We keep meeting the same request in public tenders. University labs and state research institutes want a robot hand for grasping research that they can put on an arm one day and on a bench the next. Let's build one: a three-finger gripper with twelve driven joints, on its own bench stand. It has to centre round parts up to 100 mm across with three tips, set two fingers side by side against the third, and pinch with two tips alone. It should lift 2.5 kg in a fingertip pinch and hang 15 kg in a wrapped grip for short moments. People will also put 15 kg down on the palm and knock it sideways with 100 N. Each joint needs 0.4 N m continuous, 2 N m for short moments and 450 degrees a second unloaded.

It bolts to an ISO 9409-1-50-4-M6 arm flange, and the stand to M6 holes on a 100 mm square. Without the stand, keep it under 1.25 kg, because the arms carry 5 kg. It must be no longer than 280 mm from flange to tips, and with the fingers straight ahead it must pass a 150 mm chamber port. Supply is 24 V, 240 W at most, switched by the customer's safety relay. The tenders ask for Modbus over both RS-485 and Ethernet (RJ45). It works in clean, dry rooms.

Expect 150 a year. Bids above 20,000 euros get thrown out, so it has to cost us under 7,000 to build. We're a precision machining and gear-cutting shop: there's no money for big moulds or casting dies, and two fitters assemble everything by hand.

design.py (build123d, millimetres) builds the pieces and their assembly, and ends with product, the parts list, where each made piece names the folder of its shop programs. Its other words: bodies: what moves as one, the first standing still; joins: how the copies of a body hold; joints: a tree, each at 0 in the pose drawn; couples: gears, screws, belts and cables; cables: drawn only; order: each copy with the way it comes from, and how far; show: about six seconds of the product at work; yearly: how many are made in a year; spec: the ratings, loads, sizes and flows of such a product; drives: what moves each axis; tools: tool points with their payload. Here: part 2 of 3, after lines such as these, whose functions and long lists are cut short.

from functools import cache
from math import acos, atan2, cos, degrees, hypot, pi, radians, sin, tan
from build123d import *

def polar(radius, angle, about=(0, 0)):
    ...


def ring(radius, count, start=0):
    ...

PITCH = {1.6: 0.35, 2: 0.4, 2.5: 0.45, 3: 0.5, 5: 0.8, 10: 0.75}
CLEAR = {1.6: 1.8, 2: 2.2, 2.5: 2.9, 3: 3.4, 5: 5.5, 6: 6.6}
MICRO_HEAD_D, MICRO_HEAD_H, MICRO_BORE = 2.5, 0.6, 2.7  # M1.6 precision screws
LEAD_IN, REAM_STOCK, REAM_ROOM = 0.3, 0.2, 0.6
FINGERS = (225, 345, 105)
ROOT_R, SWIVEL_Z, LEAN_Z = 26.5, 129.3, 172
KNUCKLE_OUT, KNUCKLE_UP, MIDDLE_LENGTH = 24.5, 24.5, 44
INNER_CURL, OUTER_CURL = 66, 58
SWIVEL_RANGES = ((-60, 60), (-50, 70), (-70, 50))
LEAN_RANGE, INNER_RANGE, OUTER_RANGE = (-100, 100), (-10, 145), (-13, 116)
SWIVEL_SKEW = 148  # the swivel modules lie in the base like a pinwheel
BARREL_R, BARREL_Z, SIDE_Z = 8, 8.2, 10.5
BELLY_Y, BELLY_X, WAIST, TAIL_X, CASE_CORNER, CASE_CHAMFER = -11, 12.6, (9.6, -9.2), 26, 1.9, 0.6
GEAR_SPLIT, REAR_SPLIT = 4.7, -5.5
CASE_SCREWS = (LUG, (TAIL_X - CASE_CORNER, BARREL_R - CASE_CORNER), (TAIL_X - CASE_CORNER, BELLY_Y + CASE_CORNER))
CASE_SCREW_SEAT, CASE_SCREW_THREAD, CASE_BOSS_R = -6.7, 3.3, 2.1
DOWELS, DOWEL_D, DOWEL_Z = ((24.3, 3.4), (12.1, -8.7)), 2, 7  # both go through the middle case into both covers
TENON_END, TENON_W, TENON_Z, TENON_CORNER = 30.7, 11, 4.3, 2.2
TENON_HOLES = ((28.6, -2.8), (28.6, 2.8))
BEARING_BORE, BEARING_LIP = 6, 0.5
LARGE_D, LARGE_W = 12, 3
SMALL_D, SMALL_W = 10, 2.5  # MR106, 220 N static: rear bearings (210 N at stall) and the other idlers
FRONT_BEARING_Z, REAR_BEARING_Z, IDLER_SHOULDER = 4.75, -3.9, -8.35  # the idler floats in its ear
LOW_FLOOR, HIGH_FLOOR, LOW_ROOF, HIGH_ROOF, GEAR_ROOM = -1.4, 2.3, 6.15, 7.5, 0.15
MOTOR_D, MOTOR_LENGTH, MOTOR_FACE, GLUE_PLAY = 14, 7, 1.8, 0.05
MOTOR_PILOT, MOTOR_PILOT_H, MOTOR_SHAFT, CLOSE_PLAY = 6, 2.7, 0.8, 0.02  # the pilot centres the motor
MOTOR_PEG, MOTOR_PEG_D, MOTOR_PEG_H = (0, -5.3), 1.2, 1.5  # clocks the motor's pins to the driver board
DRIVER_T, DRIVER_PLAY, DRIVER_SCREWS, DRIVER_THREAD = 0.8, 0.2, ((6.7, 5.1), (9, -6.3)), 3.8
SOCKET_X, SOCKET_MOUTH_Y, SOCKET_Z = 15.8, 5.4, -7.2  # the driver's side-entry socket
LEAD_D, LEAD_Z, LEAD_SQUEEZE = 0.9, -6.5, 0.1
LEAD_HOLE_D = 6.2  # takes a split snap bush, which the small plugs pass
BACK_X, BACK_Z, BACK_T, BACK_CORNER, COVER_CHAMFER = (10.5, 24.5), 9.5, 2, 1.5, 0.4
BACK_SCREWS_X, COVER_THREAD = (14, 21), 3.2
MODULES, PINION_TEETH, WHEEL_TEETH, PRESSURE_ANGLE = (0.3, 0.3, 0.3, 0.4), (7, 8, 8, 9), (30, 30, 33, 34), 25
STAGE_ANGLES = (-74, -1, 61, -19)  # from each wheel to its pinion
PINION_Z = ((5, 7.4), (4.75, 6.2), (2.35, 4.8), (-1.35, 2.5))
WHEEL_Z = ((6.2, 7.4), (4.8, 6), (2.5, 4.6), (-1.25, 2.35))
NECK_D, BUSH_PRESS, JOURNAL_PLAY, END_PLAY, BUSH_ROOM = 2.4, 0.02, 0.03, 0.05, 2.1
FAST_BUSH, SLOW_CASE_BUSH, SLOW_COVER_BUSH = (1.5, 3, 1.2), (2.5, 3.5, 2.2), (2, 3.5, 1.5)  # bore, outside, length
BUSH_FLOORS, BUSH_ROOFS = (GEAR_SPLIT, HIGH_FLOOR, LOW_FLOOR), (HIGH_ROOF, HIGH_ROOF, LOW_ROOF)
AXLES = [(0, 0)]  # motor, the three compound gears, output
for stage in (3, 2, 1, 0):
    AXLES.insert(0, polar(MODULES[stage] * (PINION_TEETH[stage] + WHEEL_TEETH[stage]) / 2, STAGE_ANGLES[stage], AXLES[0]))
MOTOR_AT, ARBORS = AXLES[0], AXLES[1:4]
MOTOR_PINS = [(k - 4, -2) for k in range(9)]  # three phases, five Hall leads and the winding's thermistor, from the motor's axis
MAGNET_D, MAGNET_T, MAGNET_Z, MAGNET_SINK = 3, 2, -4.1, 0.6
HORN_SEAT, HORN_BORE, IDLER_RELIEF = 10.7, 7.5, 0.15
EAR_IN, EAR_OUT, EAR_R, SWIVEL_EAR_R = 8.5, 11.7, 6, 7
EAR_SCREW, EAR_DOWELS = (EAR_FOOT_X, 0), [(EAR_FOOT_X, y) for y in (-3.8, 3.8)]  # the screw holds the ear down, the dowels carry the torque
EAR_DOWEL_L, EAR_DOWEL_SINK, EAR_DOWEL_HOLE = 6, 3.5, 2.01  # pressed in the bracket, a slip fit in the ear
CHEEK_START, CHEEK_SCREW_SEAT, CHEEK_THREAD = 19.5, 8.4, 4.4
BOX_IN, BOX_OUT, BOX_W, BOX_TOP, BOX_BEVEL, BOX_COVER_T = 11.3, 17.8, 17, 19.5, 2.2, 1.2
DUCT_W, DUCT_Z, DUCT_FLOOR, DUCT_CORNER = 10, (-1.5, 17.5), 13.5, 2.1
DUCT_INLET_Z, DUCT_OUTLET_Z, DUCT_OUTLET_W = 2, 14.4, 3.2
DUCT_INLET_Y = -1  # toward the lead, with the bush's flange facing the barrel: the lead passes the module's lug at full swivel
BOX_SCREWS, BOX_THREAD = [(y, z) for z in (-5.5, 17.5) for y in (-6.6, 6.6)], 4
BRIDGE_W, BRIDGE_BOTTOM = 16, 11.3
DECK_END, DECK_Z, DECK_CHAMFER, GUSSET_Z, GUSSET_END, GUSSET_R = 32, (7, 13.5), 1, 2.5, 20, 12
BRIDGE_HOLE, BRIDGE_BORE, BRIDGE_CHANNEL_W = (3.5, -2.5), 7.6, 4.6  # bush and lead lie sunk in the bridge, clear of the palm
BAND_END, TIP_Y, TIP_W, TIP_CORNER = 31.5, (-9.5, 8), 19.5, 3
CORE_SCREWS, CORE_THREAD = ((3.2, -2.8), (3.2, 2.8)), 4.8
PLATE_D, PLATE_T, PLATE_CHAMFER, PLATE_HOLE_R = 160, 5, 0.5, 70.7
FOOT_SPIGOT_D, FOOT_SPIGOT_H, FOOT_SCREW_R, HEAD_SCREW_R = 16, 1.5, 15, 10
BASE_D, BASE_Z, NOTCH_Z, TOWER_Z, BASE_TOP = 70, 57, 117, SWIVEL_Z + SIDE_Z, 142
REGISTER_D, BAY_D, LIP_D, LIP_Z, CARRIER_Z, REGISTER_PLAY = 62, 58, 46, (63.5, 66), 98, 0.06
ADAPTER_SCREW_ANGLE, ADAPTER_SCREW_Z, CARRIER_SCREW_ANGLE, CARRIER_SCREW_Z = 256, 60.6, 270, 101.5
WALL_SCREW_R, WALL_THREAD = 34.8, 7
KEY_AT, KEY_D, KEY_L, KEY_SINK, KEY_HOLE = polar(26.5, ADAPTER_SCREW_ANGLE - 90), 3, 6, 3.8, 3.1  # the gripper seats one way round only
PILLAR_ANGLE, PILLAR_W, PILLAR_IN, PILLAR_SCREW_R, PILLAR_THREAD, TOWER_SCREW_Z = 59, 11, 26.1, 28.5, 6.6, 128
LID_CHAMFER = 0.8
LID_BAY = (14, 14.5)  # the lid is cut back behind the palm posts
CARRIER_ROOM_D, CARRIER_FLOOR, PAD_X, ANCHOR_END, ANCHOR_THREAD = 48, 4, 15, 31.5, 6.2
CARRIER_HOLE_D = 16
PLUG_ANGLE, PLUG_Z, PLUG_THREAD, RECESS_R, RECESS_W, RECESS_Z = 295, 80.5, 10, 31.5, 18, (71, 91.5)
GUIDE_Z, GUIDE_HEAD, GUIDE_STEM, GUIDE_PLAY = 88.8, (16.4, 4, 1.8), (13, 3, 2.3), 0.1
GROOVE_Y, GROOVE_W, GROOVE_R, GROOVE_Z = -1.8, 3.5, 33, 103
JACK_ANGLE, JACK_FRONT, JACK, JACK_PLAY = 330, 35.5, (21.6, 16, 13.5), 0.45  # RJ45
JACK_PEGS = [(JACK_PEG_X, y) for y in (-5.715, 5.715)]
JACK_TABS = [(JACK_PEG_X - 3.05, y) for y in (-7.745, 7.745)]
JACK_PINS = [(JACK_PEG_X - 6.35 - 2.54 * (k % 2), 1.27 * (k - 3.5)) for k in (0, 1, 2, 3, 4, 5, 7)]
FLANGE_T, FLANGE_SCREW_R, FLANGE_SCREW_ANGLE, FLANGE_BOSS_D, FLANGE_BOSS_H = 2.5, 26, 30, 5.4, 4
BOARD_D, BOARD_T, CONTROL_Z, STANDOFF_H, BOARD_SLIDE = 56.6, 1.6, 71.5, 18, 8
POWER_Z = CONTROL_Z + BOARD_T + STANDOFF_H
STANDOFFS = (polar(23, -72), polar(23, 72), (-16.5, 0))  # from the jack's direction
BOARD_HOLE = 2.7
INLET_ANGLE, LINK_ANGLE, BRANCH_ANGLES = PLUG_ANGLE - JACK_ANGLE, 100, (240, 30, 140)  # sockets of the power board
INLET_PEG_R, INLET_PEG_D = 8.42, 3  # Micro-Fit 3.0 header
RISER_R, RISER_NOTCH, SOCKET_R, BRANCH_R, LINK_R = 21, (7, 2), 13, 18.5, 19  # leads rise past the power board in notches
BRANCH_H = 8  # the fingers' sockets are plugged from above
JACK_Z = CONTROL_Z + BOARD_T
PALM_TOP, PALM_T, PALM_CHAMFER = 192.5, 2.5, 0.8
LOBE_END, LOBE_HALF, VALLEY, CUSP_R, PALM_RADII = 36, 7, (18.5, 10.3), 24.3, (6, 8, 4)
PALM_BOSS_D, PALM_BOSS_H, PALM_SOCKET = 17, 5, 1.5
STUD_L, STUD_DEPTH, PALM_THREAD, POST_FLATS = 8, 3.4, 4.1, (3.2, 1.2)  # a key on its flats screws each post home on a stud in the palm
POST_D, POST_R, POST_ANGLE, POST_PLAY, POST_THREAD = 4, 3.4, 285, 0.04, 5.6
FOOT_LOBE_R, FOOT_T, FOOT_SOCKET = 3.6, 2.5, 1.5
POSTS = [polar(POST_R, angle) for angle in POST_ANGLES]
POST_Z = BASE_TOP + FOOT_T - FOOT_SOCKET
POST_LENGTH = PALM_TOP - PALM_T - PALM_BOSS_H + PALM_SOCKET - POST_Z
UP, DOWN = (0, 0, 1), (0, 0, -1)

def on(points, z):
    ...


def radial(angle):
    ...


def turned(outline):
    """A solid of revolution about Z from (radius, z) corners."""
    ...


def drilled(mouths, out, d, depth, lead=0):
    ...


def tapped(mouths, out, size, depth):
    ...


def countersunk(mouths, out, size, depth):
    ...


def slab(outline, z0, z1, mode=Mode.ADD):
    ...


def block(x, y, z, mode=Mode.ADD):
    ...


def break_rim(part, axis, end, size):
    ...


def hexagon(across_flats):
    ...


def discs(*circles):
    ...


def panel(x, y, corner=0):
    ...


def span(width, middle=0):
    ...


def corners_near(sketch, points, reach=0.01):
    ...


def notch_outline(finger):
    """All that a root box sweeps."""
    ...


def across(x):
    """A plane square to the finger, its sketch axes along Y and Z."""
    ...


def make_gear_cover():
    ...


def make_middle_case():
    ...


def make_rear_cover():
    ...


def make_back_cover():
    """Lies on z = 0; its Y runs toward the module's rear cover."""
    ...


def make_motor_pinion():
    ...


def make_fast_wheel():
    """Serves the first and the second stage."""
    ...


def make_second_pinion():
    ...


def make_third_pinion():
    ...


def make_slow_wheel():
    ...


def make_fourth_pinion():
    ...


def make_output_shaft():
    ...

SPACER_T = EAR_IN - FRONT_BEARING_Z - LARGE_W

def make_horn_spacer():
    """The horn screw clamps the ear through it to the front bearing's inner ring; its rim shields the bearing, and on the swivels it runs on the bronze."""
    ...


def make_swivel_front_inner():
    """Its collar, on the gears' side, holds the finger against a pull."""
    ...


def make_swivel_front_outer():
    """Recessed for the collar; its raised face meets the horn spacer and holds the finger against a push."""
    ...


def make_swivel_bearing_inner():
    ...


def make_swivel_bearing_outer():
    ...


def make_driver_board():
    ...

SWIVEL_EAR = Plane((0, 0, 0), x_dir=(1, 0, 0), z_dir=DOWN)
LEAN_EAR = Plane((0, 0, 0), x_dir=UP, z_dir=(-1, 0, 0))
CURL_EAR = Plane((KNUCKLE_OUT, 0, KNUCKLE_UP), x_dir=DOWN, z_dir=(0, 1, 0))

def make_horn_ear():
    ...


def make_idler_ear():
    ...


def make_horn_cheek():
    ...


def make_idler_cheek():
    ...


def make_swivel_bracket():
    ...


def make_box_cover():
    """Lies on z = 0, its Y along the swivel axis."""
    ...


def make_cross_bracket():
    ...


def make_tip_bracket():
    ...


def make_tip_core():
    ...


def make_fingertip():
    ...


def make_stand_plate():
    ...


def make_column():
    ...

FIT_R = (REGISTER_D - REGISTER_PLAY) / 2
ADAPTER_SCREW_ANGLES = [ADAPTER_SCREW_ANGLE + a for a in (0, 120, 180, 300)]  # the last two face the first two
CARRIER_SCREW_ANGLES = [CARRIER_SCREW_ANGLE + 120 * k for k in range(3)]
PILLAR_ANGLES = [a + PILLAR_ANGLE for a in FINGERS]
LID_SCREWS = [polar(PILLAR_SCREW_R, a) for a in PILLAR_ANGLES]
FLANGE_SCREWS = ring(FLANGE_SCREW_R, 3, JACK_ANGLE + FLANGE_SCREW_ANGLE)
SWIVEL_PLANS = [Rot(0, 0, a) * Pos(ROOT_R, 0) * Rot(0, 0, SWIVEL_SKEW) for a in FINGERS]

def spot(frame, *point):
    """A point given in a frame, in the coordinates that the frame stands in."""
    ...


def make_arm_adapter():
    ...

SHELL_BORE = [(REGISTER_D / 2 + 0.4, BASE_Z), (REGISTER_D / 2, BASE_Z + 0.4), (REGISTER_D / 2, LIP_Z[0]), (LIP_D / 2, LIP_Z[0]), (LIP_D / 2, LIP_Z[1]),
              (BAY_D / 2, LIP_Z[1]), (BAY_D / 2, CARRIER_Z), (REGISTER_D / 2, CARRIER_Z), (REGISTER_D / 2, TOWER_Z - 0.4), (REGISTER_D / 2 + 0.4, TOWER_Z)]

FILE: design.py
def wall(angle, radius):
    """A plane that faces out of the base, its sketch axes round and up."""
    return Plane((*polar(radius, angle), 0), x_dir=radial(angle + 90), z_dir=radial(angle))


def guide_outline(size, play=0):
    return panel(span(size[0] + play), span(size[1] + play), size[1] / 2 + play / 2 - 0.01)


@cache
def make_base_shell():
    """In the heights of the stand."""
    outside = BASE_D / 2
    with BuildPart() as shell:
        add(turned([*SHELL_BORE, (outside, TOWER_Z), (outside, BASE_Z)]))
        for finger in range(3):
            slab(notch_outline(finger), NOTCH_Z, TOWER_Z, Mode.SUBTRACT)
        extrude(wall(PLUG_ANGLE, RECESS_R) * panel(span(RECESS_W), RECESS_Z, 2.1), 5, mode=Mode.SUBTRACT)
        extrude(wall(PLUG_ANGLE, RECESS_R) * guide_outline(GUIDE_STEM, GUIDE_PLAY).moved(Pos(0, GUIDE_Z)), -5, mode=Mode.SUBTRACT)
        extrude(wall(PLUG_ANGLE, GROOVE_R) * panel(span(GROOVE_W, GROOVE_Y), (GROOVE_Z, BASE_TOP + GROOVE_W), GROOVE_W / 2 - 0.01), 5, mode=Mode.SUBTRACT)
        drilled([(*polar(RECESS_R, PLUG_ANGLE), PLUG_Z)], radial(PLUG_ANGLE), PLUG_THREAD, 5)
        extrude(wall(JACK_ANGLE, outside) * panel(span(JACK[1] + 2 * JACK_PLAY), (JACK_Z - JACK_PLAY, JACK_Z + JACK[2] + JACK_PLAY), 1.6), -10, mode=Mode.SUBTRACT)
        for angles, z in ((ADAPTER_SCREW_ANGLES, ADAPTER_SCREW_Z), (CARRIER_SCREW_ANGLES, CARRIER_SCREW_Z)):
            for angle in angles:
                countersunk([(*polar(outside, angle), z)], radial(angle), 3, 5)
        for angle in PILLAR_ANGLES:
            countersunk([(*polar(outside, angle), TOWER_SCREW_Z)], radial(angle), 2, 5)
        countersunk(on(FLANGE_SCREWS, LIP_Z[0]), DOWN, 2.5, LIP_Z[1] - LIP_Z[0])
        drilled([(*KEY_AT, LIP_Z[0])], DOWN, KEY_HOLE, LIP_Z[1] - LIP_Z[0], LEAD_IN)
    return shell.part


FLANGE_HOLES = ring(FLANGE_SCREW_R, 3, FLANGE_SCREW_ANGLE)


@cache
def make_bottom_flange():
    """X points to the network jack."""
    with BuildPart() as flange:
        slab(discs(((0, 0), BAY_D / 2 - 0.1)), 0, FLANGE_T)
        break_rim(flange, Axis.Z, 0, 0.5)
        for points, height in ((FLANGE_HOLES, FLANGE_BOSS_H), (STANDOFFS, CONTROL_Z - LIP_Z[1])):
            slab(discs(*((p, FLANGE_BOSS_D / 2) for p in points)), FLANGE_T, height)
            drilled(on(points, height), UP, 2.5, height)
    return flange.part


CARRIER_OUTLINE = [(0, NOTCH_Z - CARRIER_FLOOR), (CARRIER_ROOM_D / 2, NOTCH_Z - CARRIER_FLOOR), (CARRIER_ROOM_D / 2, CARRIER_Z),
                   (FIT_R - 0.5, CARRIER_Z), (FIT_R, CARRIER_Z + 0.5), (FIT_R, TOWER_Z), (0, TOWER_Z)]


@cache
def make_finger_carrier():
    """In the heights of the stand. Each swivel module lies on a pad, with its tail against an anchor and its tenon on it."""
    with BuildPart() as carrier:
        add(turned(CARRIER_OUTLINE))
        pillars = [Rot(0, 0, angle) * panel((PILLAR_IN, BASE_D / 2), span(PILLAR_W)) for angle in PILLAR_ANGLES]
        slab(discs(((0, 0), BASE_D)) - pillars, NOTCH_Z, TOWER_Z, Mode.SUBTRACT)
        for plan, angle in zip(SWIVEL_PLANS, PILLAR_ANGLES):
            slab(plan * panel((PAD_X, ANCHOR_END), span(TENON_W), 1.5), NOTCH_Z, SWIVEL_Z - SIDE_Z)
            slab(plan * panel((TAIL_X, ANCHOR_END), span(TENON_W), 1.5), NOTCH_Z, SWIVEL_Z - TENON_Z)
            tapped([spot(plan, x, y, SWIVEL_Z - TENON_Z) for x, y in TENON_HOLES], UP, 2, ANCHOR_THREAD)
            drilled([(*polar(FIT_R, angle), TOWER_SCREW_Z)], radial(angle), 2, FIT_R - PILLAR_IN)
        drilled([(0, 0, NOTCH_Z)], UP, CARRIER_HOLE_D, CARRIER_FLOOR)
        tapped(on(LID_SCREWS, TOWER_Z), UP, 2.5, PILLAR_THREAD)
        for angle in CARRIER_SCREW_ANGLES:
            drilled([(*polar(FIT_R, angle), CARRIER_SCREW_Z)], radial(angle), 3, FIT_R - CARRIER_ROOM_D / 2 + 1)
    return carrier.part


@cache
def make_top_lid():
    thickness = BASE_TOP - TOWER_Z
    with BuildPart() as lid:
        slab(discs(((0, 0), BASE_D / 2)), 0, thickness)
        break_rim(lid, Axis.Z, -1, LID_CHAMFER)
        for finger in range(3):
            slab(notch_outline(finger), 0, thickness, Mode.SUBTRACT)
        slab(panel((-10, LID_BAY[0]), (LID_BAY[1], BASE_D), 3.1), 0, thickness, Mode.SUBTRACT)
        countersunk(on(LID_SCREWS, thickness), UP, 2.5, thickness)
        countersunk(on(POSTS, 0), DOWN, 2, thickness)
    return lid.part


@cache
def make_light_guide():
    with BuildPart() as guide:
        slab(guide_outline(GUIDE_HEAD), 0, GUIDE_HEAD[2])
        slab(guide_outline(GUIDE_STEM), -GUIDE_STEM[2], 0)
    return guide.part


def power_outline():
    notch = panel((RISER_R - RISER_NOTCH[1], BOARD_D), span(RISER_NOTCH[0]), 1)
    return discs(((0, 0), BOARD_D / 2)) - [Rot(0, 0, angle) * notch for angle in (INLET_ANGLE, LINK_ANGLE)]


def control_outline():
    """Cut back behind, so that it can be lowered off centre and its jack slid into the window."""
    return discs(((0, 0), BOARD_D / 2)) & discs(((BOARD_SLIDE, 0), BOARD_D / 2 + 0.3))


@cache
def make_power_board():
    with BuildPart() as board:
        slab(power_outline(), 0, BOARD_T)
        drilled(on(STANDOFFS, BOARD_T), UP, BOARD_HOLE, BOARD_T)
        drilled([(*polar(INLET_PEG_R, INLET_ANGLE), BOARD_T)], UP, INLET_PEG_D, BOARD_T)
    return board.part


JACK_HOLES = ((JACK_PEGS, 3.25), (JACK_TABS, 1.6), (JACK_PINS, 0.9))


@cache
def make_control_board():
    with BuildPart() as board:
        slab(control_outline(), 0, BOARD_T)
        for points, d in ((STANDOFFS, BOARD_HOLE), *JACK_HOLES):
            drilled(on(points, BOARD_T), UP, d, BOARD_T)
    return board.part


# ================================================================ Palm
@cache
def make_post_foot():
    with BuildSketch() as lobes:
        add(discs(*((p, FOOT_LOBE_R) for p in POSTS)))
        fillet([v for v in lobes.vertices() if min(hypot(v.X - x, v.Y - y) for x, y in ring(POST_R, 3, POST_ANGLE + 60)) < 1], 2.1)
    with BuildPart() as foot:
        slab(lobes.sketch, 0, FOOT_T)
        drilled(on(POSTS, FOOT_T), UP, POST_D, FOOT_SOCKET, LEAD_IN)
        drilled(on(POSTS, FOOT_T), UP, CLEAR[2], FOOT_T)
    return foot.part


POST_OUTLINE = [(0, 0), ((POST_D - POST_PLAY) / 2 - LEAD_IN, 0), ((POST_D - POST_PLAY) / 2, LEAD_IN), ((POST_D - POST_PLAY) / 2, POST_LENGTH - LEAD_IN),
                ((POST_D - POST_PLAY) / 2 - LEAD_IN, POST_LENGTH), (0, POST_LENGTH)]


@cache
def make_palm_post():
    with BuildPart() as post:
        add(turned(POST_OUTLINE))
        slab(discs(((0, 0), POST_D)) - panel(span(POST_D), span(POST_FLATS[0])), 0, POST_FLATS[1], Mode.SUBTRACT)
        tapped([(0, 0, 0)], DOWN, 2, POST_THREAD)
        tapped([(0, 0, POST_LENGTH)], UP, 2, POST_THREAD)
    return post.part


@cache
def make_palm():
    """Its underside on z = 0."""
    tips = [spot(Rot(0, 0, a), LOBE_END, side * LOBE_HALF)[:2] for a in FINGERS for side in (-1, 1)]
    valleys = [spot(Rot(0, 0, a), VALLEY[0], side * VALLEY[1])[:2] for a in FINGERS for side in (-1, 1)]
    cusps = [polar(CUSP_R, a + 60) for a in FINGERS]
    with BuildSketch() as outline:
        Polygon(*(p for k in range(3) for p in (valleys[2 * k], tips[2 * k], tips[2 * k + 1], valleys[2 * k + 1], cusps[k])), align=None)
        for corners, radius in zip((tips, valleys, cusps), PALM_RADII):
            fillet(corners_near(outline, corners), radius)
    with BuildPart() as palm:
        slab(outline.sketch, 0, PALM_T)
        break_rim(palm, Axis.Z, -1, PALM_CHAMFER)
        slab(discs(((0, 0), PALM_BOSS_D / 2)), -PALM_BOSS_H, 0)
        drilled(on(POSTS, -PALM_BOSS_H), DOWN, POST_D, PALM_SOCKET, LEAD_IN)
        tapped(on(POSTS, PALM_SOCKET - PALM_BOSS_H), DOWN, 2, PALM_THREAD)
    return palm.part


# ================================================================ Bought parts
def screw(size, length, head, key, key_depth):
    """head: (radius, z) corners from the shank outward."""
    tip, top = size * 0.12, head[-1][1]
    with BuildPart() as part:
        add(turned([(0, -length), (size / 2 - tip, -length), (size / 2, tip - length), *head, (0, top)]))
        slab(hexagon(key), top - key_depth, top, Mode.SUBTRACT)
    return part.part


def cheese_screw(size, length, head_d, head_h, key):
    return screw(size, length, [(size / 2, 0), (head_d / 2, 0), (head_d / 2, 0.85 * head_h), (head_d / 2 - 0.15 * head_h, head_h)], key, max(0.55 * head_h, 0.72 * key))


def flat_screw(size, length, head_d, key):
    return screw(size, length, [(size / 2, (size - head_d) / 2), (head_d / 2, 0)], key, 0.42 * size)


def button_screw(size, length, head_d, head_h, key):
    return screw(size, length, [(size / 2, 0), (head_d / 2, 0), (head_d / 2, 0.2 * head_h), (0.43 * head_d, 0.55 * head_h), (0.25 * head_d, head_h)], key, 0.6 * head_h)


def make_set_screw():
    return screw(2, STUD_L, [(1, 0)], 0.9, 1.2)


def rod(d, length, edge):
    with BuildPart() as part:
        add(turned([(0, 0), (d / 2 - edge, 0), (d / 2, edge), (d / 2, length - edge), (d / 2 - edge, length), (0, length)]))
    return part.part


def plain_bush(bore, d, length):
    outside = (d + BUSH_PRESS) / 2
    with BuildPart() as bush:
        add(turned([(bore / 2, 0), (outside, 0), (outside, length), (bore / 2, length)]))
    return bush.part


def lead_bush(length):
    """Split nylon bush; its flange bears on z = 0, and its barb springs out behind the wall."""
    bore, body, barb, behind = 2.6, LEAD_HOLE_D / 2 - 0.05, LEAD_HOLE_D / 2 + 0.3, -length - 0.05
    with BuildPart() as bush:
        add(turned([(bore, 0.4), (bore, behind - 0.55), (body - 0.1, behind - 0.55), (barb, behind), (body, behind), (body, 0), (3.6, 0), (3.6, 0.4)]))
        block((-4, 0), span(0.3), (behind - 1, 1), Mode.SUBTRACT)
        for x, y in ((8, 1), (1, 8)):
            block(span(x), span(y), (behind - 1, 0), Mode.SUBTRACT)
    return bush.part


RING_WALL = 0.55


def inner_ring(width):
    bore = BEARING_BORE / 2
    with BuildPart() as part:
        add(turned([(bore, 0), (bore + RING_WALL, 0), (bore + RING_WALL, width), (bore, width)]))
    return part.part


def outer_ring(d, width):
    """With the balls and their cage."""
    race, cage = d / 2 - RING_WALL, BEARING_BORE / 2 + RING_WALL + 0.05
    with BuildPart() as part:
        add(turned([(race, 0), (d / 2, 0), (d / 2, width), (race, width), (race, width - 0.2), (cage, width - 0.2), (cage, 0.2), (race, 0.2)]))
    return part.part


# The motor's bell of twelve magnets turns round a nine-slot stator, inside the can
BELL_D, BELL_Z, BELL_END, STATOR_D, SPINDLE_D, AIR_GAP = 13.2, (-6, -0.5), 0.5, 10.6, 1.5, 0.1


def bell_outline(gap=0):
    rim, magnets, end = BELL_D / 2 + gap, STATOR_D / 2 + AIR_GAP - gap, BELL_Z[1] - BELL_END - gap
    return [(0, end), (magnets, end), (magnets, BELL_Z[0] - gap), (rim, BELL_Z[0] - gap), (rim, BELL_Z[1] + gap), (0, BELL_Z[1] + gap)]


def make_motor_stator():
    """Can with windings, Hall sensors and thermistor; its front face on z = 0."""
    pilot = (MOTOR_PILOT - CLOSE_PLAY) / 2
    with BuildPart() as can:
        add(turned([(0, -MOTOR_LENGTH), (MOTOR_D / 2, -MOTOR_LENGTH), (MOTOR_D / 2, 0), (pilot, 0), (pilot, MOTOR_PILOT_H - LEAD_IN),
                    (pilot - LEAD_IN, MOTOR_PILOT_H), (0, MOTOR_PILOT_H)]))
        add(Pos(*MOTOR_PEG, -0.2) * rod(MOTOR_PEG_D - CLOSE_PLAY, MOTOR_PEG_H + 0.2, 0.2))
        slab(discs(*((p, 0.2) for p in MOTOR_PINS)), -MOTOR_LENGTH - 1.8, -MOTOR_LENGTH)
        add(turned(bell_outline(AIR_GAP)), mode=Mode.SUBTRACT)
        drilled([(0, 0, MOTOR_PILOT_H)], UP, SPINDLE_D + 0.04, MOTOR_LENGTH + MOTOR_PILOT_H)
    return can.part


def make_motor_rotor():
    """The pinion stops on the spindle's shoulder."""
    with BuildPart() as rotor:
        slab(discs(((0, 0), SPINDLE_D / 2)), 0.2 - MOTOR_LENGTH, PINION_Z[0][0] - MOTOR_FACE)
        slab(discs(((0, 0), (MOTOR_SHAFT - CLOSE_PLAY) / 2)), 0, PINION_Z[0][1] - MOTOR_FACE)
        add(turned(bell_outline()))
    return rotor.part


STANDOFF_STUD, STANDOFF_THREAD = 6, 6


def make_standoff():
    with BuildPart() as standoff:
        slab(hexagon(4.5), 0, STANDOFF_H)
        slab(discs(((0, 0), 1.25)), -STANDOFF_STUD, 0)
        drilled([(0, 0, STANDOFF_H)], UP, 2.5, STANDOFF_THREAD)
    return standoff.part


def make_network_jack():
    """Shielded RJ45 jack with magnetics, its mouth toward +X."""
    mouth = (JACK_FRONT - 14, JACK_FRONT)
    with BuildPart() as jack:
        extrude(across(JACK_FRONT - JACK[0]) * panel(span(JACK[1]), (0, JACK[2]), 0.4), JACK[0])
        block(mouth, span(11.9), (4, 10.9), Mode.SUBTRACT)
        block(mouth, span(6.2), (2.4, 4), Mode.SUBTRACT)
        block(mouth, span(4), (1, 2.4), Mode.SUBTRACT)
        for points, d in JACK_HOLES:
            slab(discs(*((p, d / 2 - 0.1) for p in points)), -3, 0.5)
    return jack.part


PLUG_BACK = 6


def make_power_plug():
    """Round panel plug; its flange bears on z = 0."""
    with BuildPart() as plug:
        add(turned([(0, -PLUG_BACK), (PLUG_THREAD / 2, -PLUG_BACK), (PLUG_THREAD / 2, 0), (5.8, 0), (5.8, 2), (5, 2.8), (4, 2.8),
                    (4, 6.6), (3.7, 7), (2.9, 7), (2.9, 2), (0, 2)]))
        for side in (-1, 1):
            block(span(12), (side * 5.3, side * 7), (0, 3), Mode.SUBTRACT)
        slab(discs(*((p, 0.4) for p in ring(1.8, 6))), 2, 6)
    return plug.part


# ================================================================ Places
def frame(origin, x_dir, z_dir):
    return Plane(origin, x_dir=x_dir, z_dir=z_dir).location


def along(mouth, out):
    return Plane(mouth, z_dir=out).location


def way(place, direction):
    return tuple(Vector(spot(place, *direction)) - place.position)


SWIVELS = [Rot(0, 0, a) * Pos(ROOT_R, 0, SWIVEL_Z) for a in FINGERS]
CROSSES = [Rot(0, 0, a) * Pos(ROOT_R, 0, LEAN_Z) for a in FINGERS]
MIDDLES = [c * CURL_EAR.location * Rot(0, 0, -90 - INNER_CURL) for c in CROSSES]
DISTALS = [m * Pos(MIDDLE_LENGTH, 0) * Rot(0, 0, -OUTER_CURL) for m in MIDDLES]
TIPS = [d * Pos(BAND_END, 0) for d in DISTALS]
CASES = [c for f in range(3) for c in (SWIVELS[f] * Rot(0, 0, SWIVEL_SKEW), CROSSES[f] * LEAN_EAR.location * Rot(0, 0, 180), MIDDLES[f], DISTALS[f])]
SHAFT_TURNS = (-SWIVEL_SKEW, 180, 90 + INNER_CURL, OUTER_CURL) * 3  # each output shaft in its case
HORN_EARS = [c * ear.location for c in CROSSES for ear in (LEAN_EAR, CURL_EAR)]
BOX_COVERS = [s * across(BOX_OUT).location for s in SWIVELS]
BACK_COVERS = [c * frame((0, BARREL_R, 0), (1, 0, 0), (0, 1, 0)) for c in CASES]
TENON_SCREW_PLACES = [case * Pos(*p, TENON_Z) for f in range(3) for case in (CASES[4 * f + 1] * Rot(180, 0, 0), DISTALS[f]) for p in TENON_HOLES]
EARS = [e for f in range(3) for e in (SWIVELS[f] * SWIVEL_EAR.location, *HORN_EARS[2 * f:2 * f + 2])]
ELECTRONICS = Rot(0, 0, JACK_ANGLE)


def gear_turns(shaft_turn):
    """The angle at which motor, compound gears and output stand, so that all teeth mesh."""
    turns = [shaft_turn]
    for stage in (3, 2, 1, 0):
        line = STAGE_ANGLES[stage]
        turns.insert(0, line + 180 - (180 + (turns[0] - line) * WHEEL_TEETH[stage]) / PINION_TEETH[stage])
    return turns


def on_axle(axle, z):
    return [case * Pos(*AXLES[axle], z) * Rot(0, 0, gear_turns(turn)[axle]) for case, turn in zip(CASES, SHAFT_TURNS)]


def in_cases(points, out=UP):
    return [case * along(point, out) for case in CASES for point in points]


def in_wall(angles, radius, z):
    return [along((*polar(radius, a), z), radial(a)) for a in angles]


def at(places, part):
    return [place * part for place in places]


if __name__ == "__main__":
    micro_screw = cheese_screw(1.6, 4, MICRO_HEAD_D, MICRO_HEAD_H, 0.9)
    small_flat_screw, wall_screw, stand_screw = flat_screw(2, 8, 3.8, 1.3), flat_screw(3, 10, 5.5, 2), flat_screw(5, 16, 11.2, 3)
    large_inner, large_outer = inner_ring(LARGE_W), outer_ring(LARGE_D, LARGE_W)
    small_inner, small_outer = inner_ring(SMALL_W), outer_ring(SMALL_D, SMALL_W)
    swivel_idlers = [case * Pos(0, 0, IDLER_SHOULDER - LARGE_W) for case in CASES[::4]]
    idlers = [case * Pos(0, 0, IDLER_SHOULDER - SMALL_W) for m, case in enumerate(CASES) if m % 4]
    swivel_fronts = [case * Pos(0, 0, FRONT_BEARING_Z) for case in CASES[::4]]
    fronts = [case * Pos(0, 0, FRONT_BEARING_Z) for m, case in enumerate(CASES) if m % 4]
    assembly = Compound(children=[
        Location() * make_stand_plate(),  # Stand plate-1
        Pos(0, 0, PLATE_T) * make_column(),  # Column-1
        *at([along((*p, 0.05), DOWN) for p in ring(FOOT_SCREW_R, 4)] + [Pos(*p, LIP_Z[0] - 0.05) for p in ring(HEAD_SCREW_R, 4)], stand_screw),  # Stand screw
        Pos(0, 0, BASE_Z) * make_arm_adapter(),  # Arm adapter-1
        Pos(*KEY_AT, LIP_Z[0] - KEY_SINK) * rod(KEY_D, KEY_L, LEAD_IN),  # Key dowel-1
        Location() * make_base_shell(),  # Base shell-1
        *at(in_wall(ADAPTER_SCREW_ANGLES, WALL_SCREW_R, ADAPTER_SCREW_Z), wall_screw),  # Adapter screw
        ELECTRONICS * Pos(0, 0, LIP_Z[1]) * make_bottom_flange(),  # Bottom flange-1
        *at([along((*p, LIP_Z[0] + 0.05), DOWN) for p in FLANGE_SCREWS], flat_screw(2.5, 6, 5.6, 1.5)),  # Flange screw
        ELECTRONICS * Pos(0, 0, CONTROL_Z) * make_control_board(),  # Control board-1
        ELECTRONICS * Pos(0, 0, JACK_Z) * make_network_jack(),  # Network jack-1
        *at([ELECTRONICS * Pos(*p, JACK_Z) for p in STANDOFFS], make_standoff()),  # Standoff
        ELECTRONICS * Pos(0, 0, POWER_Z) * make_power_board(),  # Power board-1
        *at([ELECTRONICS * Pos(*p, POWER_Z + BOARD_T) for p in STANDOFFS], button_screw(2.5, 6, 4.7, 1.4, 1.5)),  # Standoff screw
        wall(PLUG_ANGLE, RECESS_R).location * Pos(0, PLUG_Z) * make_power_plug(),  # Power plug-1
        wall(PLUG_ANGLE, RECESS_R).location * Pos(0, GUIDE_Z) * make_light_guide(),  # Light guide-1
        Location() * make_finger_carrier(),  # Finger carrier-1
        *at(in_wall(CARRIER_SCREW_ANGLES, WALL_SCREW_R, CARRIER_SCREW_Z), wall_screw),  # Carrier screw
        *at(in_wall(PILLAR_ANGLES, BASE_D / 2 - 0.05, TOWER_SCREW_Z), small_flat_screw),  # Tower screw
        *at([case * Pos(*p, TENON_Z) for case in CASES[::4] for p in TENON_HOLES], cheese_screw(2, 14, 3.8, 2, 1.5)),  # Anchor screw
        Pos(0, 0, TOWER_Z) * make_top_lid(),  # Top lid-1
        *at([Pos(*p, BASE_TOP - 0.05) for p in LID_SCREWS], flat_screw(2.5, 8, 5.6, 1.5)),  # Lid screw
        Pos(0, 0, BASE_TOP) * make_post_foot(),  # Post foot-1
        *at([Pos(*p, POST_Z) for p in POSTS], make_palm_post()),  # Palm post
        *at([along((*p, TOWER_Z + 0.05), DOWN) for p in POSTS], small_flat_screw),  # Post screw
        Pos(0, 0, PALM_TOP - PALM_T) * make_palm(),  # Palm-1
        *at([along((*p, POST_Z + POST_LENGTH + STUD_DEPTH - STUD_L), DOWN) for p in POSTS], make_set_screw()),  # Palm screw
        *at(CASES, make_middle_case()),  # Middle case
        *at(CASES, make_gear_cover()),  # Gear cover
        *at(CASES, make_rear_cover()),  # Rear cover
        *at(in_cases(on(CASE_SCREWS, CASE_SCREW_SEAT), DOWN), cheese_screw(1.6, 14, MICRO_HEAD_D, MICRO_HEAD_H, 0.9)),  # Case screw
        *at(BACK_COVERS, make_back_cover()),  # Back cover
        *at([cover * Pos(x, 0, BACK_T - MICRO_HEAD_H) for cover in BACK_COVERS for x in BACK_SCREWS_X], micro_screw),  # Back screw
        *at([case * Pos(*MOTOR_AT, MOTOR_FACE) for case in CASES], make_motor_stator()),  # Motor stator
        *at(on_axle(0, MOTOR_FACE), make_motor_rotor()),  # Motor rotor
        *at(on_axle(0, PINION_Z[0][0]), make_motor_pinion()),  # Motor pinion

        *at(on_axle(1, WHEEL_Z[0][0]) + on_axle(2, WHEEL_Z[1][0]), make_fast_wheel()),  # Fast wheel
        *at(on_axle(3, WHEEL_Z[2][0]), make_slow_wheel()),  # Slow wheel
        *at(on_axle(1, 0), make_second_pinion()),  # Second pinion
        *at(on_axle(2, 0), make_third_pinion()),  # Third pinion
        *at(on_axle(3, 0), make_fourth_pinion()),  # Fourth pinion
        *at(on_axle(4, 0), make_output_shaft()),  # Output shaft
        *at(on_axle(4, MAGNET_Z), rod(MAGNET_D, MAGNET_T, 0.1)),  # Encoder magnet
        *at(in_cases([(*arbor, floor - FAST_BUSH[2]) for arbor, floor in zip(ARBORS[:2], BUSH_FLOORS)]), plain_bush(*FAST_BUSH)),  # Case bush
        *at(in_cases(on(ARBORS[:2], HIGH_ROOF)), plain_bush(*FAST_BUSH)),  # Cover bush
        *at(in_cases(on(ARBORS[2:], LOW_FLOOR - SLOW_CASE_BUSH[2])), plain_bush(*SLOW_CASE_BUSH)),  # Slow case bush
        *at(in_cases(on(ARBORS[2:], LOW_ROOF)), plain_bush(*SLOW_COVER_BUSH)),  # Slow cover bush
        *at(in_cases(on(DOWELS, -DOWEL_Z)), rod(DOWEL_D, 2 * DOWEL_Z, 0.2)),  # Case dowel
        *at(fronts, large_inner),  # Front bearing inner
        *at(fronts, large_outer),  # Front bearing outer
        *at(swivel_fronts, make_swivel_front_inner()),  # Swivel front inner
        *at(swivel_fronts, make_swivel_front_outer()),  # Swivel front outer
        *at(in_cases([(0, 0, REAR_BEARING_Z)]), small_inner),  # Rear bearing inner
        *at(in_cases([(0, 0, REAR_BEARING_Z)]), small_outer),  # Rear bearing outer
        *at(idlers, small_inner),  # Idler bearing inner
        *at(idlers, small_outer),  # Idler bearing outer
        *at(swivel_idlers, make_swivel_bearing_inner()),  # Swivel bearing inner
        *at(swivel_idlers, make_swivel_bearing_outer()),  # Swivel bearing outer
        *at([case * Pos(0, 0, REAR_SPLIT - DRIVER_T) for case in CASES], make_driver_board()),  # Driver board
        *at(in_cases(on(DRIVER_SCREWS, REAR_SPLIT - DRIVER_T), DOWN), micro_screw),  # Driver screw
        *at(on_axle(4, EAR_IN - SPACER_T), make_horn_spacer()),  # Horn spacer
        *at(on_axle(4, HORN_SEAT), cheese_screw(2.5, 5, 7, EAR_OUT - HORN_SEAT, 1.5)),  # Horn screw
        *at(SWIVELS, make_swivel_bracket()),  # Swivel bracket
        *at([s * along((BOX_IN, DUCT_INLET_Y, DUCT_INLET_Z), (-1, 0, 0)) for s in SWIVELS], lead_bush(DUCT_FLOOR - BOX_IN)),  # Box bush
        *at(SWIVELS, make_idler_ear()),  # Idler ear
        *at(BOX_COVERS, make_box_cover()),  # Box cover
        *at([cover * Pos(*p, BOX_COVER_T - MICRO_HEAD_H) for cover in BOX_COVERS for p in BOX_SCREWS], micro_screw),  # Box screw
        *at(CROSSES, make_cross_bracket()),  # Cross bracket
        *at([c * Pos(*BRIDGE_HOLE, DECK_Z[1]) for c in CROSSES], lead_bush(DECK_Z[1] - BRIDGE_BOTTOM)),  # Bridge bush
        *at(HORN_EARS, make_horn_ear()),  # Horn ear
        *at([ear * Pos(*EAR_SCREW, EAR_OUT - 0.05) for ear in EARS], small_flat_screw),  # Ear screw
        *at([ear * Pos(*p, EAR_IN - EAR_DOWEL_SINK) for ear in EARS for p in EAR_DOWELS], rod(DOWEL_D, EAR_DOWEL_L, 0.2)),  # Ear dowel
        *at(MIDDLES, make_horn_cheek()),  # Horn cheek
        *at(MIDDLES, make_idler_cheek()),  # Idler cheek
        *at([middle * Pos(*p, CHEEK_SCREW_SEAT) for middle in MIDDLES for p in TENON_HOLES], cheese_screw(2, 16, 3.8, 2, 1.5)),  # Cheek screw
        *at(TENON_SCREW_PLACES, cheese_screw(2, 12, 3.8, 2, 1.5)),  # Tenon screw
        *at(TIPS, make_tip_bracket()),  # Tip bracket
        *at(TIPS, make_tip_core()),  # Tip core
        *at([tip * along((x, TIP_Y[0] + 0.05, z), (0, -1, 0)) for tip in TIPS for x, z in CORE_SCREWS], small_flat_screw),  # Core screw
        *at(TIPS, make_fingertip()),  # Fingertip
    ])


# ================================================================ Product
GREY, BLACK, PALE = "#8b8d80 anodised aluminium", "#1b1b1d anodised aluminium", "#c4c4c6 anodised aluminium"
AL6061, AL7075 = "aluminium 6061-T6", "aluminium 7075-T6"
GEAR_STEEL = "case-hardening steel 16MnCr5"
MADE = {
    (AL6061, PALE): ("Stand plate", "Column", "Tip core"),
    (AL6061, BLACK): ("Arm adapter", "Base shell", "Bottom flange", "Finger carrier"),
    (AL7075, BLACK): ("Top lid",),
    (AL6061, GREY): ("Palm", "Back cover", "Box cover", "Tip bracket"),
    (AL7075, GREY): ("Middle case", "Gear cover", "Rear cover", "Swivel bracket", "Cross bracket", "Horn ear", "Idler ear",
                     "Horn cheek", "Idler cheek", "Post foot", "Palm post"),
    (GEAR_STEEL, "steel"): ("Motor pinion", "Fast wheel", "Second pinion", "Third pinion", "Slow wheel", "Fourth pinion", "Output shaft",
                            "Horn spacer", "Swivel front inner", "Swivel bearing inner"),
    ("phosphor bronze", "bronze"): ("Swivel front outer", "Swivel bearing outer"),
    ("FR4", "green plastic"): ("Driver board", "Power board", "Control board"),
    ("PC", "#2a22c8 plastic"): ("Light guide",),
    ("silicone", "#c4c4c6 rubber"): ("Fingertip",),
}
pieces = {name: {"folder": name.lower().replace(" ", "_"), "material": material, "finish": finish} for (material, finish), names in MADE.items() for name in names}


def bought_screw(name, size, length, grams, head=0, finish="steel"):
    return {"bought": name, "material": "steel", "finish": finish, "grams": grams,
            "threads": [{"male": True, "d": size, "pitch": PITCH[size], "from": [0, 0, -head], "to": [0, 0, -length]}]}


def bought(name, grams, material="steel", finish="steel"):
    return {"bought": name, "material": material, "finish": finish, "grams": grams}


# Every screw, and the power plug, goes in with threadlocker; gears, bushes and bearings are greased.
MOTOR = ("housed outer-rotor brushless motor 14 x 7, slotted 1104 frame, with Hall sensors and winding thermistor, "
         "wound for 24 V: 20 ohm, 11.8 mNm/A, 19400 rpm, 11.2 mNm at the driver's limit of 0.95 A")
LARGE, SMALL = "ball bearing MR126 6x12x3", "ball bearing MR106 6x10x2.5"
micro = bought_screw("precision cheese head screw M1.6x4", 1.6, 4, 0.08)
small_flat = bought_screw("countersunk screw ISO 14581 M2x8, class 10.9", 2, 8, 0.2, 0.9)
wall_flat = bought_screw("countersunk screw ISO 14581 M3x10", 3, 10, 0.55, 1.25)
bush = bought("plain bearing bush 1.5x3x1.2, outside r7", 0.06, "phosphor bronze", "bronze")
snap_bush = bought("split snap bush 6.2x2.2", 0.03, "PA6", "grey plastic")
pieces |= {
    "Stand screw": {"bought": "ISO10642 M5x16"},
    "Adapter screw": wall_flat | {"finish": "blackened steel"}, "Carrier screw": wall_flat,
    "Flange screw": {"bought": "ISO10642 M2.5x6"},
    "Lid screw": {"bought": "ISO10642 M2.5x8", "finish": "blackened steel"},
    "Standoff screw": {"bought": "ISO7380 M2.5x6"},
    "Anchor screw": {"bought": "ISO4762 M2x14"},
    "Cheek screw": {"bought": "ISO4762 M2x16", "finish": "steel"},
    "Tenon screw": {"bought": "ISO4762 M2x12", "finish": "steel"},
    "Palm screw": {"bought": "ISO4026 M2x8", "finish": "steel"},
    "Case dowel": {"bought": "ISO2338 2x14"}, "Ear dowel": {"bought": "ISO2338 2x6"}, "Key dowel": {"bought": "ISO2338 3x6"},
    "Case bush": bush, "Cover bush": bush,
    "Slow case bush": bought("plain bearing bush 2.5x3.5x2.2, outside r7", 0.09, "phosphor bronze", "bronze"),
    "Slow cover bush": bought("plain bearing bush 2x3.5x1.5, outside r7", 0.09, "phosphor bronze", "bronze"),
    "Box bush": snap_bush, "Bridge bush": snap_bush,
    "Back screw": micro, "Driver screw": micro, "Box screw": micro,
    "Ear screw": small_flat, "Core screw": small_flat, "Post screw": small_flat, "Tower screw": small_flat | {"finish": "blackened steel"},
    "Case screw": bought_screw("precision cheese head screw M1.6x14", 1.6, 14, 0.2),
    "Horn screw": bought_screw("wafer head screw M2.5x5, head 7x1, class 10.9", 2.5, 5, 0.45),
    "Motor stator": bought(MOTOR, 4.6), "Motor rotor": bought(MOTOR, 2.3),
    "Encoder magnet": bought("diametric magnet 3x2 N45", 0.11, finish="nickel"),
    "Front bearing inner": bought(LARGE, 0.35), "Front bearing outer": bought(LARGE, 0.9),
    "Idler bearing inner": bought(SMALL, 0.2), "Idler bearing outer": bought(SMALL, 0.35),
    "Rear bearing inner": bought(SMALL, 0.2), "Rear bearing outer": bought(SMALL, 0.35),
    "Network jack": bought("shielded RJ45 jack with magnetics, HFJ11-2450E", 5.5, finish="nickel"),
    "Power plug": bought_screw("round panel plug M10x0.75, 6 pole, 24 V 10 A on doubled pins and RS-485", PLUG_THREAD, PLUG_BACK, 6, finish="nickel") | {"material": "brass"},
    "Standoff": bought("hexagon standoff M2.5x18, male and female", 2.6, "brass", "brass") | {"threads": [
        {"male": True, "d": 2.5, "pitch": PITCH[2.5], "from": [0, 0, 0], "to": [0, 0, -STANDOFF_STUD]},
        {"male": False, "d": 2.5, "pitch": PITCH[2.5], "from": [0, 0, STANDOFF_H], "to": [0, 0, STANDOFF_H - STANDOFF_THREAD]}]},
}


def of(k, *names, each=1):
    """The copies that belong to module or finger k."""
    return [f"{name}-{each * k + i + 1}" for name in names for i in range(each)]


def every(count, name):
    return of(0, name, each=count)


def idler_of(m, ring):
    finger, axis = divmod(m, 4)
    return of(3 * finger + axis - 1, f"Idler bearing {ring}") if axis else of(finger, f"Swivel bearing {ring}")


def front_of(m, ring):
    finger, axis = divmod(m, 4)
    return of(3 * finger + axis - 1, f"Front bearing {ring}") if axis else of(finger, f"Swivel front {ring}")


def bushes_of(m, half):
    return of(m, f"{half} bush", each=2) + of(m, f"Slow {half.lower()} bush")


def fixed_half(m):
    return (of(m, "Middle case", "Gear cover", "Rear cover", "Back cover", "Motor stator", "Driver board", "Rear bearing outer")
            + of(m, "Back screw", "Driver screw", "Case dowel", each=2) + of(m, "Case screw", each=3)
            + bushes_of(m, "Case") + bushes_of(m, "Cover") + front_of(m, "outer") + idler_of(m, "inner"))


def output_half(m):
    return of(m, "Output shaft", "Encoder magnet", "Horn spacer", "Horn screw", "Rear bearing inner") + front_of(m, "inner") + idler_of(m, "outer")


def ear_fixings(k):
    return of(k, "Ear screw") + of(k, "Ear dowel", each=2)


def wheel_of(m, stage):
    return (of(m, "Fast wheel"), of(12 + m, "Fast wheel"), of(m, "Slow wheel"), of(m, "Output shaft"))[stage]


LINKS, AXES = ("root", "knuckle", "middle", "distal"), ("swivel", "lean", "inner curl", "outer curl")
SPINDLES = ("rotor", "first gear", "second gear", "third gear")
PINIONS = ("Motor pinion", "Second pinion", "Third pinion", "Fourth pinion")
RATED, STALL, SPEED = 0.4, 2, 450

bodies = {"base": fixed_half(0) + fixed_half(4) + fixed_half(8)}
joints, couples, drives, joins = [], [], [], []
for f in range(3):
    chain = ["base", *(f"{link} {f + 1}" for link in LINKS)]
    bodies[chain[1]] = (output_half(4 * f) + fixed_half(4 * f + 1) + of(f, "Swivel bracket", "Box bush", "Idler ear", "Box cover")
                        + of(f, "Box screw", each=4) + ear_fixings(3 * f) + of(2 * f, "Tenon screw", each=2))
    bodies[chain[2]] = (output_half(4 * f + 1) + output_half(4 * f + 2) + of(f, "Cross bracket", "Bridge bush") + of(f, "Horn ear", each=2)
                        + ear_fixings(3 * f + 1) + ear_fixings(3 * f + 2))
    bodies[chain[3]] = fixed_half(4 * f + 2) + output_half(4 * f + 3) + of(f, "Horn cheek", "Idler cheek") + of(f, "Cheek screw", each=2)
    bodies[chain[4]] = (fixed_half(4 * f + 3) + of(f, "Tip bracket", "Tip core", "Fingertip") + of(f, "Core screw", each=2)
                        + of(2 * f + 1, "Tenon screw", each=2))
    joins += [[*of(f, "Fingertip", "Tip core"), "overmould"], [*of(f, "Box bush", "Swivel bracket"), "snap"], [*of(f, "Bridge bush", "Cross bracket"), "snap"],
              [*of(f, "Swivel bearing outer", "Idler ear"), "press"]]
    joins += [[dowel, bracket, "press"] for k, bracket in enumerate(of(f, "Swivel bracket", "Cross bracket", "Cross bracket"))
              for dowel in of(3 * f + k, "Ear dowel", each=2)]
    horns = of(f, "Swivel bracket") + of(f, "Horn ear", each=2) + of(f, "Horn cheek")
    ranges = (SWIVEL_RANGES[f], LEAN_RANGE, [a - INNER_CURL for a in INNER_RANGE], [a - OUTER_CURL for a in OUTER_RANGE])
    for j in range(4):
        m, name = 4 * f + j, f"{AXES[j]} {f + 1}"
        case, host = CASES[m], chain[j] if j < 2 else chain[j + 1]  # the two curl modules carry their own case
        joints.append({"name": name, "type": "hinge", "on": chain[j], "moves": chain[j + 1], "at": spot(case, 0, 0, 0),
                       "axis": way(case, UP if j < 2 else DOWN), "range": list(ranges[j])})
        drives.append({"joint": name, "by": of(m, "Motor stator", "Motor rotor"), "rated": RATED, "peak": STALL, "speed": SPEED})
        spindles = [f"{name} {spindle}" for spindle in SPINDLES] + [name]
        for stage in (3, 2, 1, 0):
            carried = of(m, PINIONS[stage]) + (wheel_of(m, stage - 1) if stage else of(m, "Motor rotor"))
            bodies[spindles[stage]] = carried
            joins.append([*carried, "glue"])  # retaining compound; on the arbors a hexagon carries the torque
            joints.append({"name": spindles[stage], "type": "hinge", "on": host, "moves": spindles[stage],
                           "at": spot(case, *AXLES[stage], sum(PINION_Z[stage]) / 2), "axis": way(case, UP)})
            couples.append({"follows": spindles[stage], "drive": spindles[stage + 1], "ratio": -WHEEL_TEETH[stage] / PINION_TEETH[stage],
                            "between": of(m, PINIONS[stage]) + wheel_of(m, stage)})
        joins += [[*of(m, "Motor stator", "Middle case"), "glue"], [*of(m, "Motor stator", "Driver board"), "solder"],
                  [*of(m, "Encoder magnet", "Output shaft"), "glue"], [*of(m, "Output shaft"), horns[j], "press"],
                  [*front_of(m, "outer"), *of(m, "Gear cover"), "press"], [*of(m, "Rear bearing outer", "Middle case"), "press"],
                  [*idler_of(m, "inner"), *of(m, "Rear cover"), "press"],
                  *([copy, *of(m, "Middle case"), "press"] for copy in bushes_of(m, "Case") + of(m, "Case dowel", each=2)),
                  *([copy, *of(m, "Gear cover"), "press"] for copy in bushes_of(m, "Cover"))]
joins += [["Network jack-1", "Control board-1", "solder"], ["Light guide-1", "Base shell-1", "glue"], ["Key dowel-1", "Arm adapter-1", "press"]]


# ---------------------------------------------------------------- Order of assembly
def put(copies, place=Location(), direction=UP, travel=20):
    return {"put": copies, "from": way(place, direction), "travel": travel}


def group(name, first, *steps):
    return {"group": name, "steps": [{"put": first}, *steps]}


def from_outside(name, angles):
    return [put(of(k, name), direction=radial(a), travel=14) for k, a in enumerate(angles)]


def close_back(m):
    """The lead is laid in and its tap is plugged first."""
    return put(of(m, "Back cover"), CASES[m], (0, 1, 0), 5), put(of(m, "Back screw", each=2), CASES[m], (0, 1, 0), 7)


def module_steps(m):
    case = CASES[m]
    return [
        group(f"shaft {m + 1}", of(m, "Output shaft"), put(of(m, "Encoder magnet"), case, DOWN, 4)),
        *(group(f"{SPINDLES[s]} {m + 1}", of(m, PINIONS[s]), put(wheel_of(m, s - 1), case, UP, 6)) for s in (3, 2, 1)),
        group(f"cover {m + 1}", of(m, "Gear cover"), put(front_of(m, "outer") + (front_of(m, "inner") if m % 4 else []), case, DOWN, 5),
              put(bushes_of(m, "Cover"), case, DOWN, 6)),
        group(f"module {m + 1}", of(m, "Middle case"),
              put(of(m, "Rear bearing outer", "Rear bearing inner"), case, UP, 10),
              put(of(m, "Motor stator", "Motor rotor"), case, DOWN, 14),
              put(of(m, "Motor pinion"), case, UP, 5),
              put(of(m, "Case dowel", each=2) + bushes_of(m, "Case"), case, UP, 14),
              *(put([f"@{part} {m + 1}"], case, UP, 16) for part in ("shaft", *SPINDLES[:0:-1])),
              *(() if m % 4 else (put(front_of(m, "inner"), case, UP, 10),)),  # the swivels' loose steel ring goes on the shaft
              put([f"@cover {m + 1}"], case, UP, 16),
              put(of(m, "Horn spacer"), case, UP, 5),
              put(of(m, "Driver board"), case, DOWN, 5),
              put(of(m, "Driver screw", each=2), case, DOWN, 7),
              put(of(m, "Rear cover"), case, DOWN, 6),
              put(of(m, "Case screw", each=3), case, DOWN, 20),
              put(idler_of(m, "inner") + (idler_of(m, "outer") if m % 4 else []), case, DOWN, 5),  # the swivels' bronze comes with its ear
              *(close_back(m) if m % 4 == 0 else ()))]


def finger_steps(f):
    swivel, lean, middle, distal = CASES[4 * f:4 * f + 4]
    module = [[f"@module {4 * f + j + 1}"] for j in range(4)]
    return [
        group(f"tip {f + 1}", of(f, "Tip core"), put(of(f, "Fingertip"), distal, (1, 0, 0), 25)),
        group(f"distal link {f + 1}", module[3],
              put(of(f, "Tip bracket"), distal, (1, 0, 0), 8), put(of(2 * f + 1, "Tenon screw", each=2), distal)),
        group(f"middle link {f + 1}", of(f, "Idler cheek"),
              put(module[2], middle, UP, 12), put([f"@distal link {f + 1}"], middle, UP, 12), put(of(f, "Horn cheek"), middle, UP, 10),
              put(of(4 * f + 3, "Horn screw"), middle, UP, 8), put(of(f, "Cheek screw", each=2), middle, UP, 24)),
        group(f"finger {f + 1}", of(f, "Cross bracket"),
              put(of(3 * f + 1, "Ear dowel", each=2), lean, UP, 8), put(of(3 * f + 2, "Ear dowel", each=2), middle, UP, 8),
              put([f"@middle link {f + 1}"], middle, UP, 25), put(of(2 * f + 1, "Horn ear"), middle, UP, 6),
              put(of(4 * f + 2, "Horn screw"), middle, UP, 8), put(of(3 * f + 2, "Ear screw"), middle, UP, 10),
              put(module[1], lean, UP, 25), put(of(2 * f, "Horn ear"), lean, UP, 6),
              put(of(4 * f + 1, "Horn screw"), lean, UP, 8), put(of(3 * f + 1, "Ear screw"), lean, UP, 10),
              put(of(f, "Bridge bush"), travel=18)),
        group(f"idler ear {f + 1}", of(f, "Idler ear"), put(of(f, "Swivel bearing outer"), swivel, UP, 6)),
        group(f"finger root {f + 1}", of(f, "Swivel bracket"), put(of(3 * f, "Ear dowel", each=2), swivel, DOWN, 8),
              put(of(f, "Box bush"), SWIVELS[f], (-1, 0, 0), 8),
              put(module[0], swivel, DOWN, 25), put(of(4 * f, "Horn screw"), swivel, UP, 12),
              put([f"@idler ear {f + 1}"], swivel, DOWN, 6), put(of(3 * f, "Ear screw"), swivel, DOWN, 10))]


order = [
    *(step for m in range(12) for step in module_steps(m)),
    *(step for f in range(3) for step in finger_steps(f)),
    group("controller", ["Control board-1"], put(["Network jack-1"], travel=6)),
    group("carrier", ["Finger carrier-1"], *(step for f in range(3) for step in (put([f"@finger root {f + 1}"], travel=30), put(of(f, "Anchor screw", each=2), travel=25)))),
    group("lid", ["Palm-1"], *(put(copies, direction=DOWN, travel=10) for copies in (
        every(3, "Palm screw"), every(3, "Palm post"), ["Post foot-1"], ["Top lid-1"], every(3, "Post screw")))),
    group("gripper", ["Base shell-1"],
          put(["Bottom flange-1"], travel=80), put(every(3, "Flange screw"), direction=DOWN, travel=16),
          {"put": ["@controller"], "path": [(0, 0, 0.1), way(ELECTRONICS, (-BOARD_SLIDE, 0, 0)), (0, 0, 80)]},
          put(every(3, "Standoff"), travel=80),
          put(["Power plug-1"], direction=radial(PLUG_ANGLE), travel=12), put(["Light guide-1"], direction=radial(PLUG_ANGLE), travel=8),
          put(["Power board-1"], travel=55), put(every(3, "Standoff screw"), travel=55),
          put(["@carrier"], travel=50),  # its three leads are plugged in while it is held above the shell
          *from_outside("Carrier screw", CARRIER_SCREW_ANGLES), *from_outside("Tower screw", PILLAR_ANGLES),
          put(["@lid"], travel=15), put(every(3, "Lid screw"), travel=12),
          *(step for f in range(3) for step in (
              {"put": [f"@finger {f + 1}"], "path": [way(SWIVELS[f], move) for move in ((0, 0, 1.2), (0, 17.5, 0), (45, 0, 0))]},  # in under the palm
              put(of(2 * f, "Tenon screw", each=2), SWIVELS[f], (1, 0, 0), 30), *(step for j in (1, 2, 3) for step in close_back(4 * f + j)),
              put(of(f, "Box cover"), SWIVELS[f], (1, 0, 0), 5), put(of(f, "Box screw", each=4), SWIVELS[f], (1, 0, 0), 7))),
          *(step for f in range(3) for step in (
              put([f"@tip {f + 1}"], TIPS[f], (1, 0, 0), 20), put(of(f, "Core screw", each=2), TIPS[f], (0, -1, 0), 10)))),
    {"put": ["Stand plate-1"]},
    put(["Column-1"], travel=5), put(of(0, "Stand screw", each=4), direction=DOWN),
    put(["Arm adapter-1"], travel=6), put(of(1, "Stand screw", each=4)), put(["Key dowel-1"], travel=6),
    put(["@gripper"], travel=12), *from_outside("Adapter screw", ADAPTER_SCREW_ANGLES),
]


# ---------------------------------------------------------------- Wiring
BEND, LEAD_Y, WRAP_R = 3, BARREL_R + LEAD_D / 2, BARREL_R + LEAD_D
BRANCH_MOUTH_Z = POWER_Z + BOARD_T + BRANCH_H
COIL_R, COIL_Z, COIL_SWEEP = (7, BRANCH_R), (111, 106), 420  # the service loops, from their inner to their outer end
X, Y = Vector(1, 0, 0), Vector(0, 1, 0)


def run(body, place, *points):
    """Points of a lead in a frame, each with the way that the lead runs there."""
    return [[body, spot(place, *point), way(place, tuple(direction))] for point, direction in points]


def back(points):
    return [[body, point, tuple(-v for v in direction)] for body, point, direction in reversed(points)]


def under_cover(body, case):
    """Along the back from tail to barrel, through both clamps of the back cover."""
    return run(body, case, *(((x, LEAD_Y, LEAD_Z), -X) for x in reversed(BACK_X)))


def tap(body, case, side=1):
    """Out of a driver board's socket to the trunk; side is -1 toward the barrel and 1 toward the tail."""
    return run(body, case, ((SOCKET_X, SOCKET_MOUTH_Y, SOCKET_Z), Y), ((SOCKET_X + side * (BEND + 0.5), LEAD_Y, LEAD_Z), side * X))


def snake(body, beyond, case, *stations):
    """From the back cover on, swinging across the barrel: the slack for the joint's range. Stations are (mm round from its top, z)."""
    stations, points = [(-BACK_X[0], LEAD_Z), *stations], []
    for (s0, z0), (s1, z1) in zip(stations, stations[1:]):
        for s, z, slant in (((s0 + s1) / 2, (z0 + z1) / 2, 2 * atan2(z1 - z0, s1 - s0)), (s1, z1, 0)):
            angle = 90 + degrees(max(s, 0) / WRAP_R)
            points.append(((*polar(WRAP_R, angle, (-min(s, 0), 0)), z), (*polar(cos(slant), angle + 90), sin(slant))))
    return run(body, case, *points[:-2]) + run(beyond, case, *points[-2:])


def service_loop(f):
    """From the power board in a spiral under the carrier, and up through its middle: enough to plug in with the carrier out of the shell."""
    x, y, _ = spot(SWIVEL_PLANS[f], BACK_X[1] + BEND, WRAP_R)
    first, last = JACK_ANGLE + BRANCH_ANGLES[f] + 15, degrees(atan2(y, x)) - 30
    sweep, points = 360 + (last - first) % 360, []
    for k in range(13):
        left, angle = sweep * (1 - k / 12), first + sweep * k / 12
        radius, z = (inner + (outer - inner) * left / COIL_SWEEP for inner, outer in (COIL_R, COIL_Z))
        points.append(((*polar(radius, angle), z), radial(angle + 90)))
    return run("base", Location(), ((*polar(BRANCH_R, JACK_ANGLE + BRANCH_ANGLES[f]), BRANCH_MOUTH_Z), UP), *points, ((x, y, NOTCH_Z - 2), UP), ((x, y, NOTCH_Z + 2), UP))
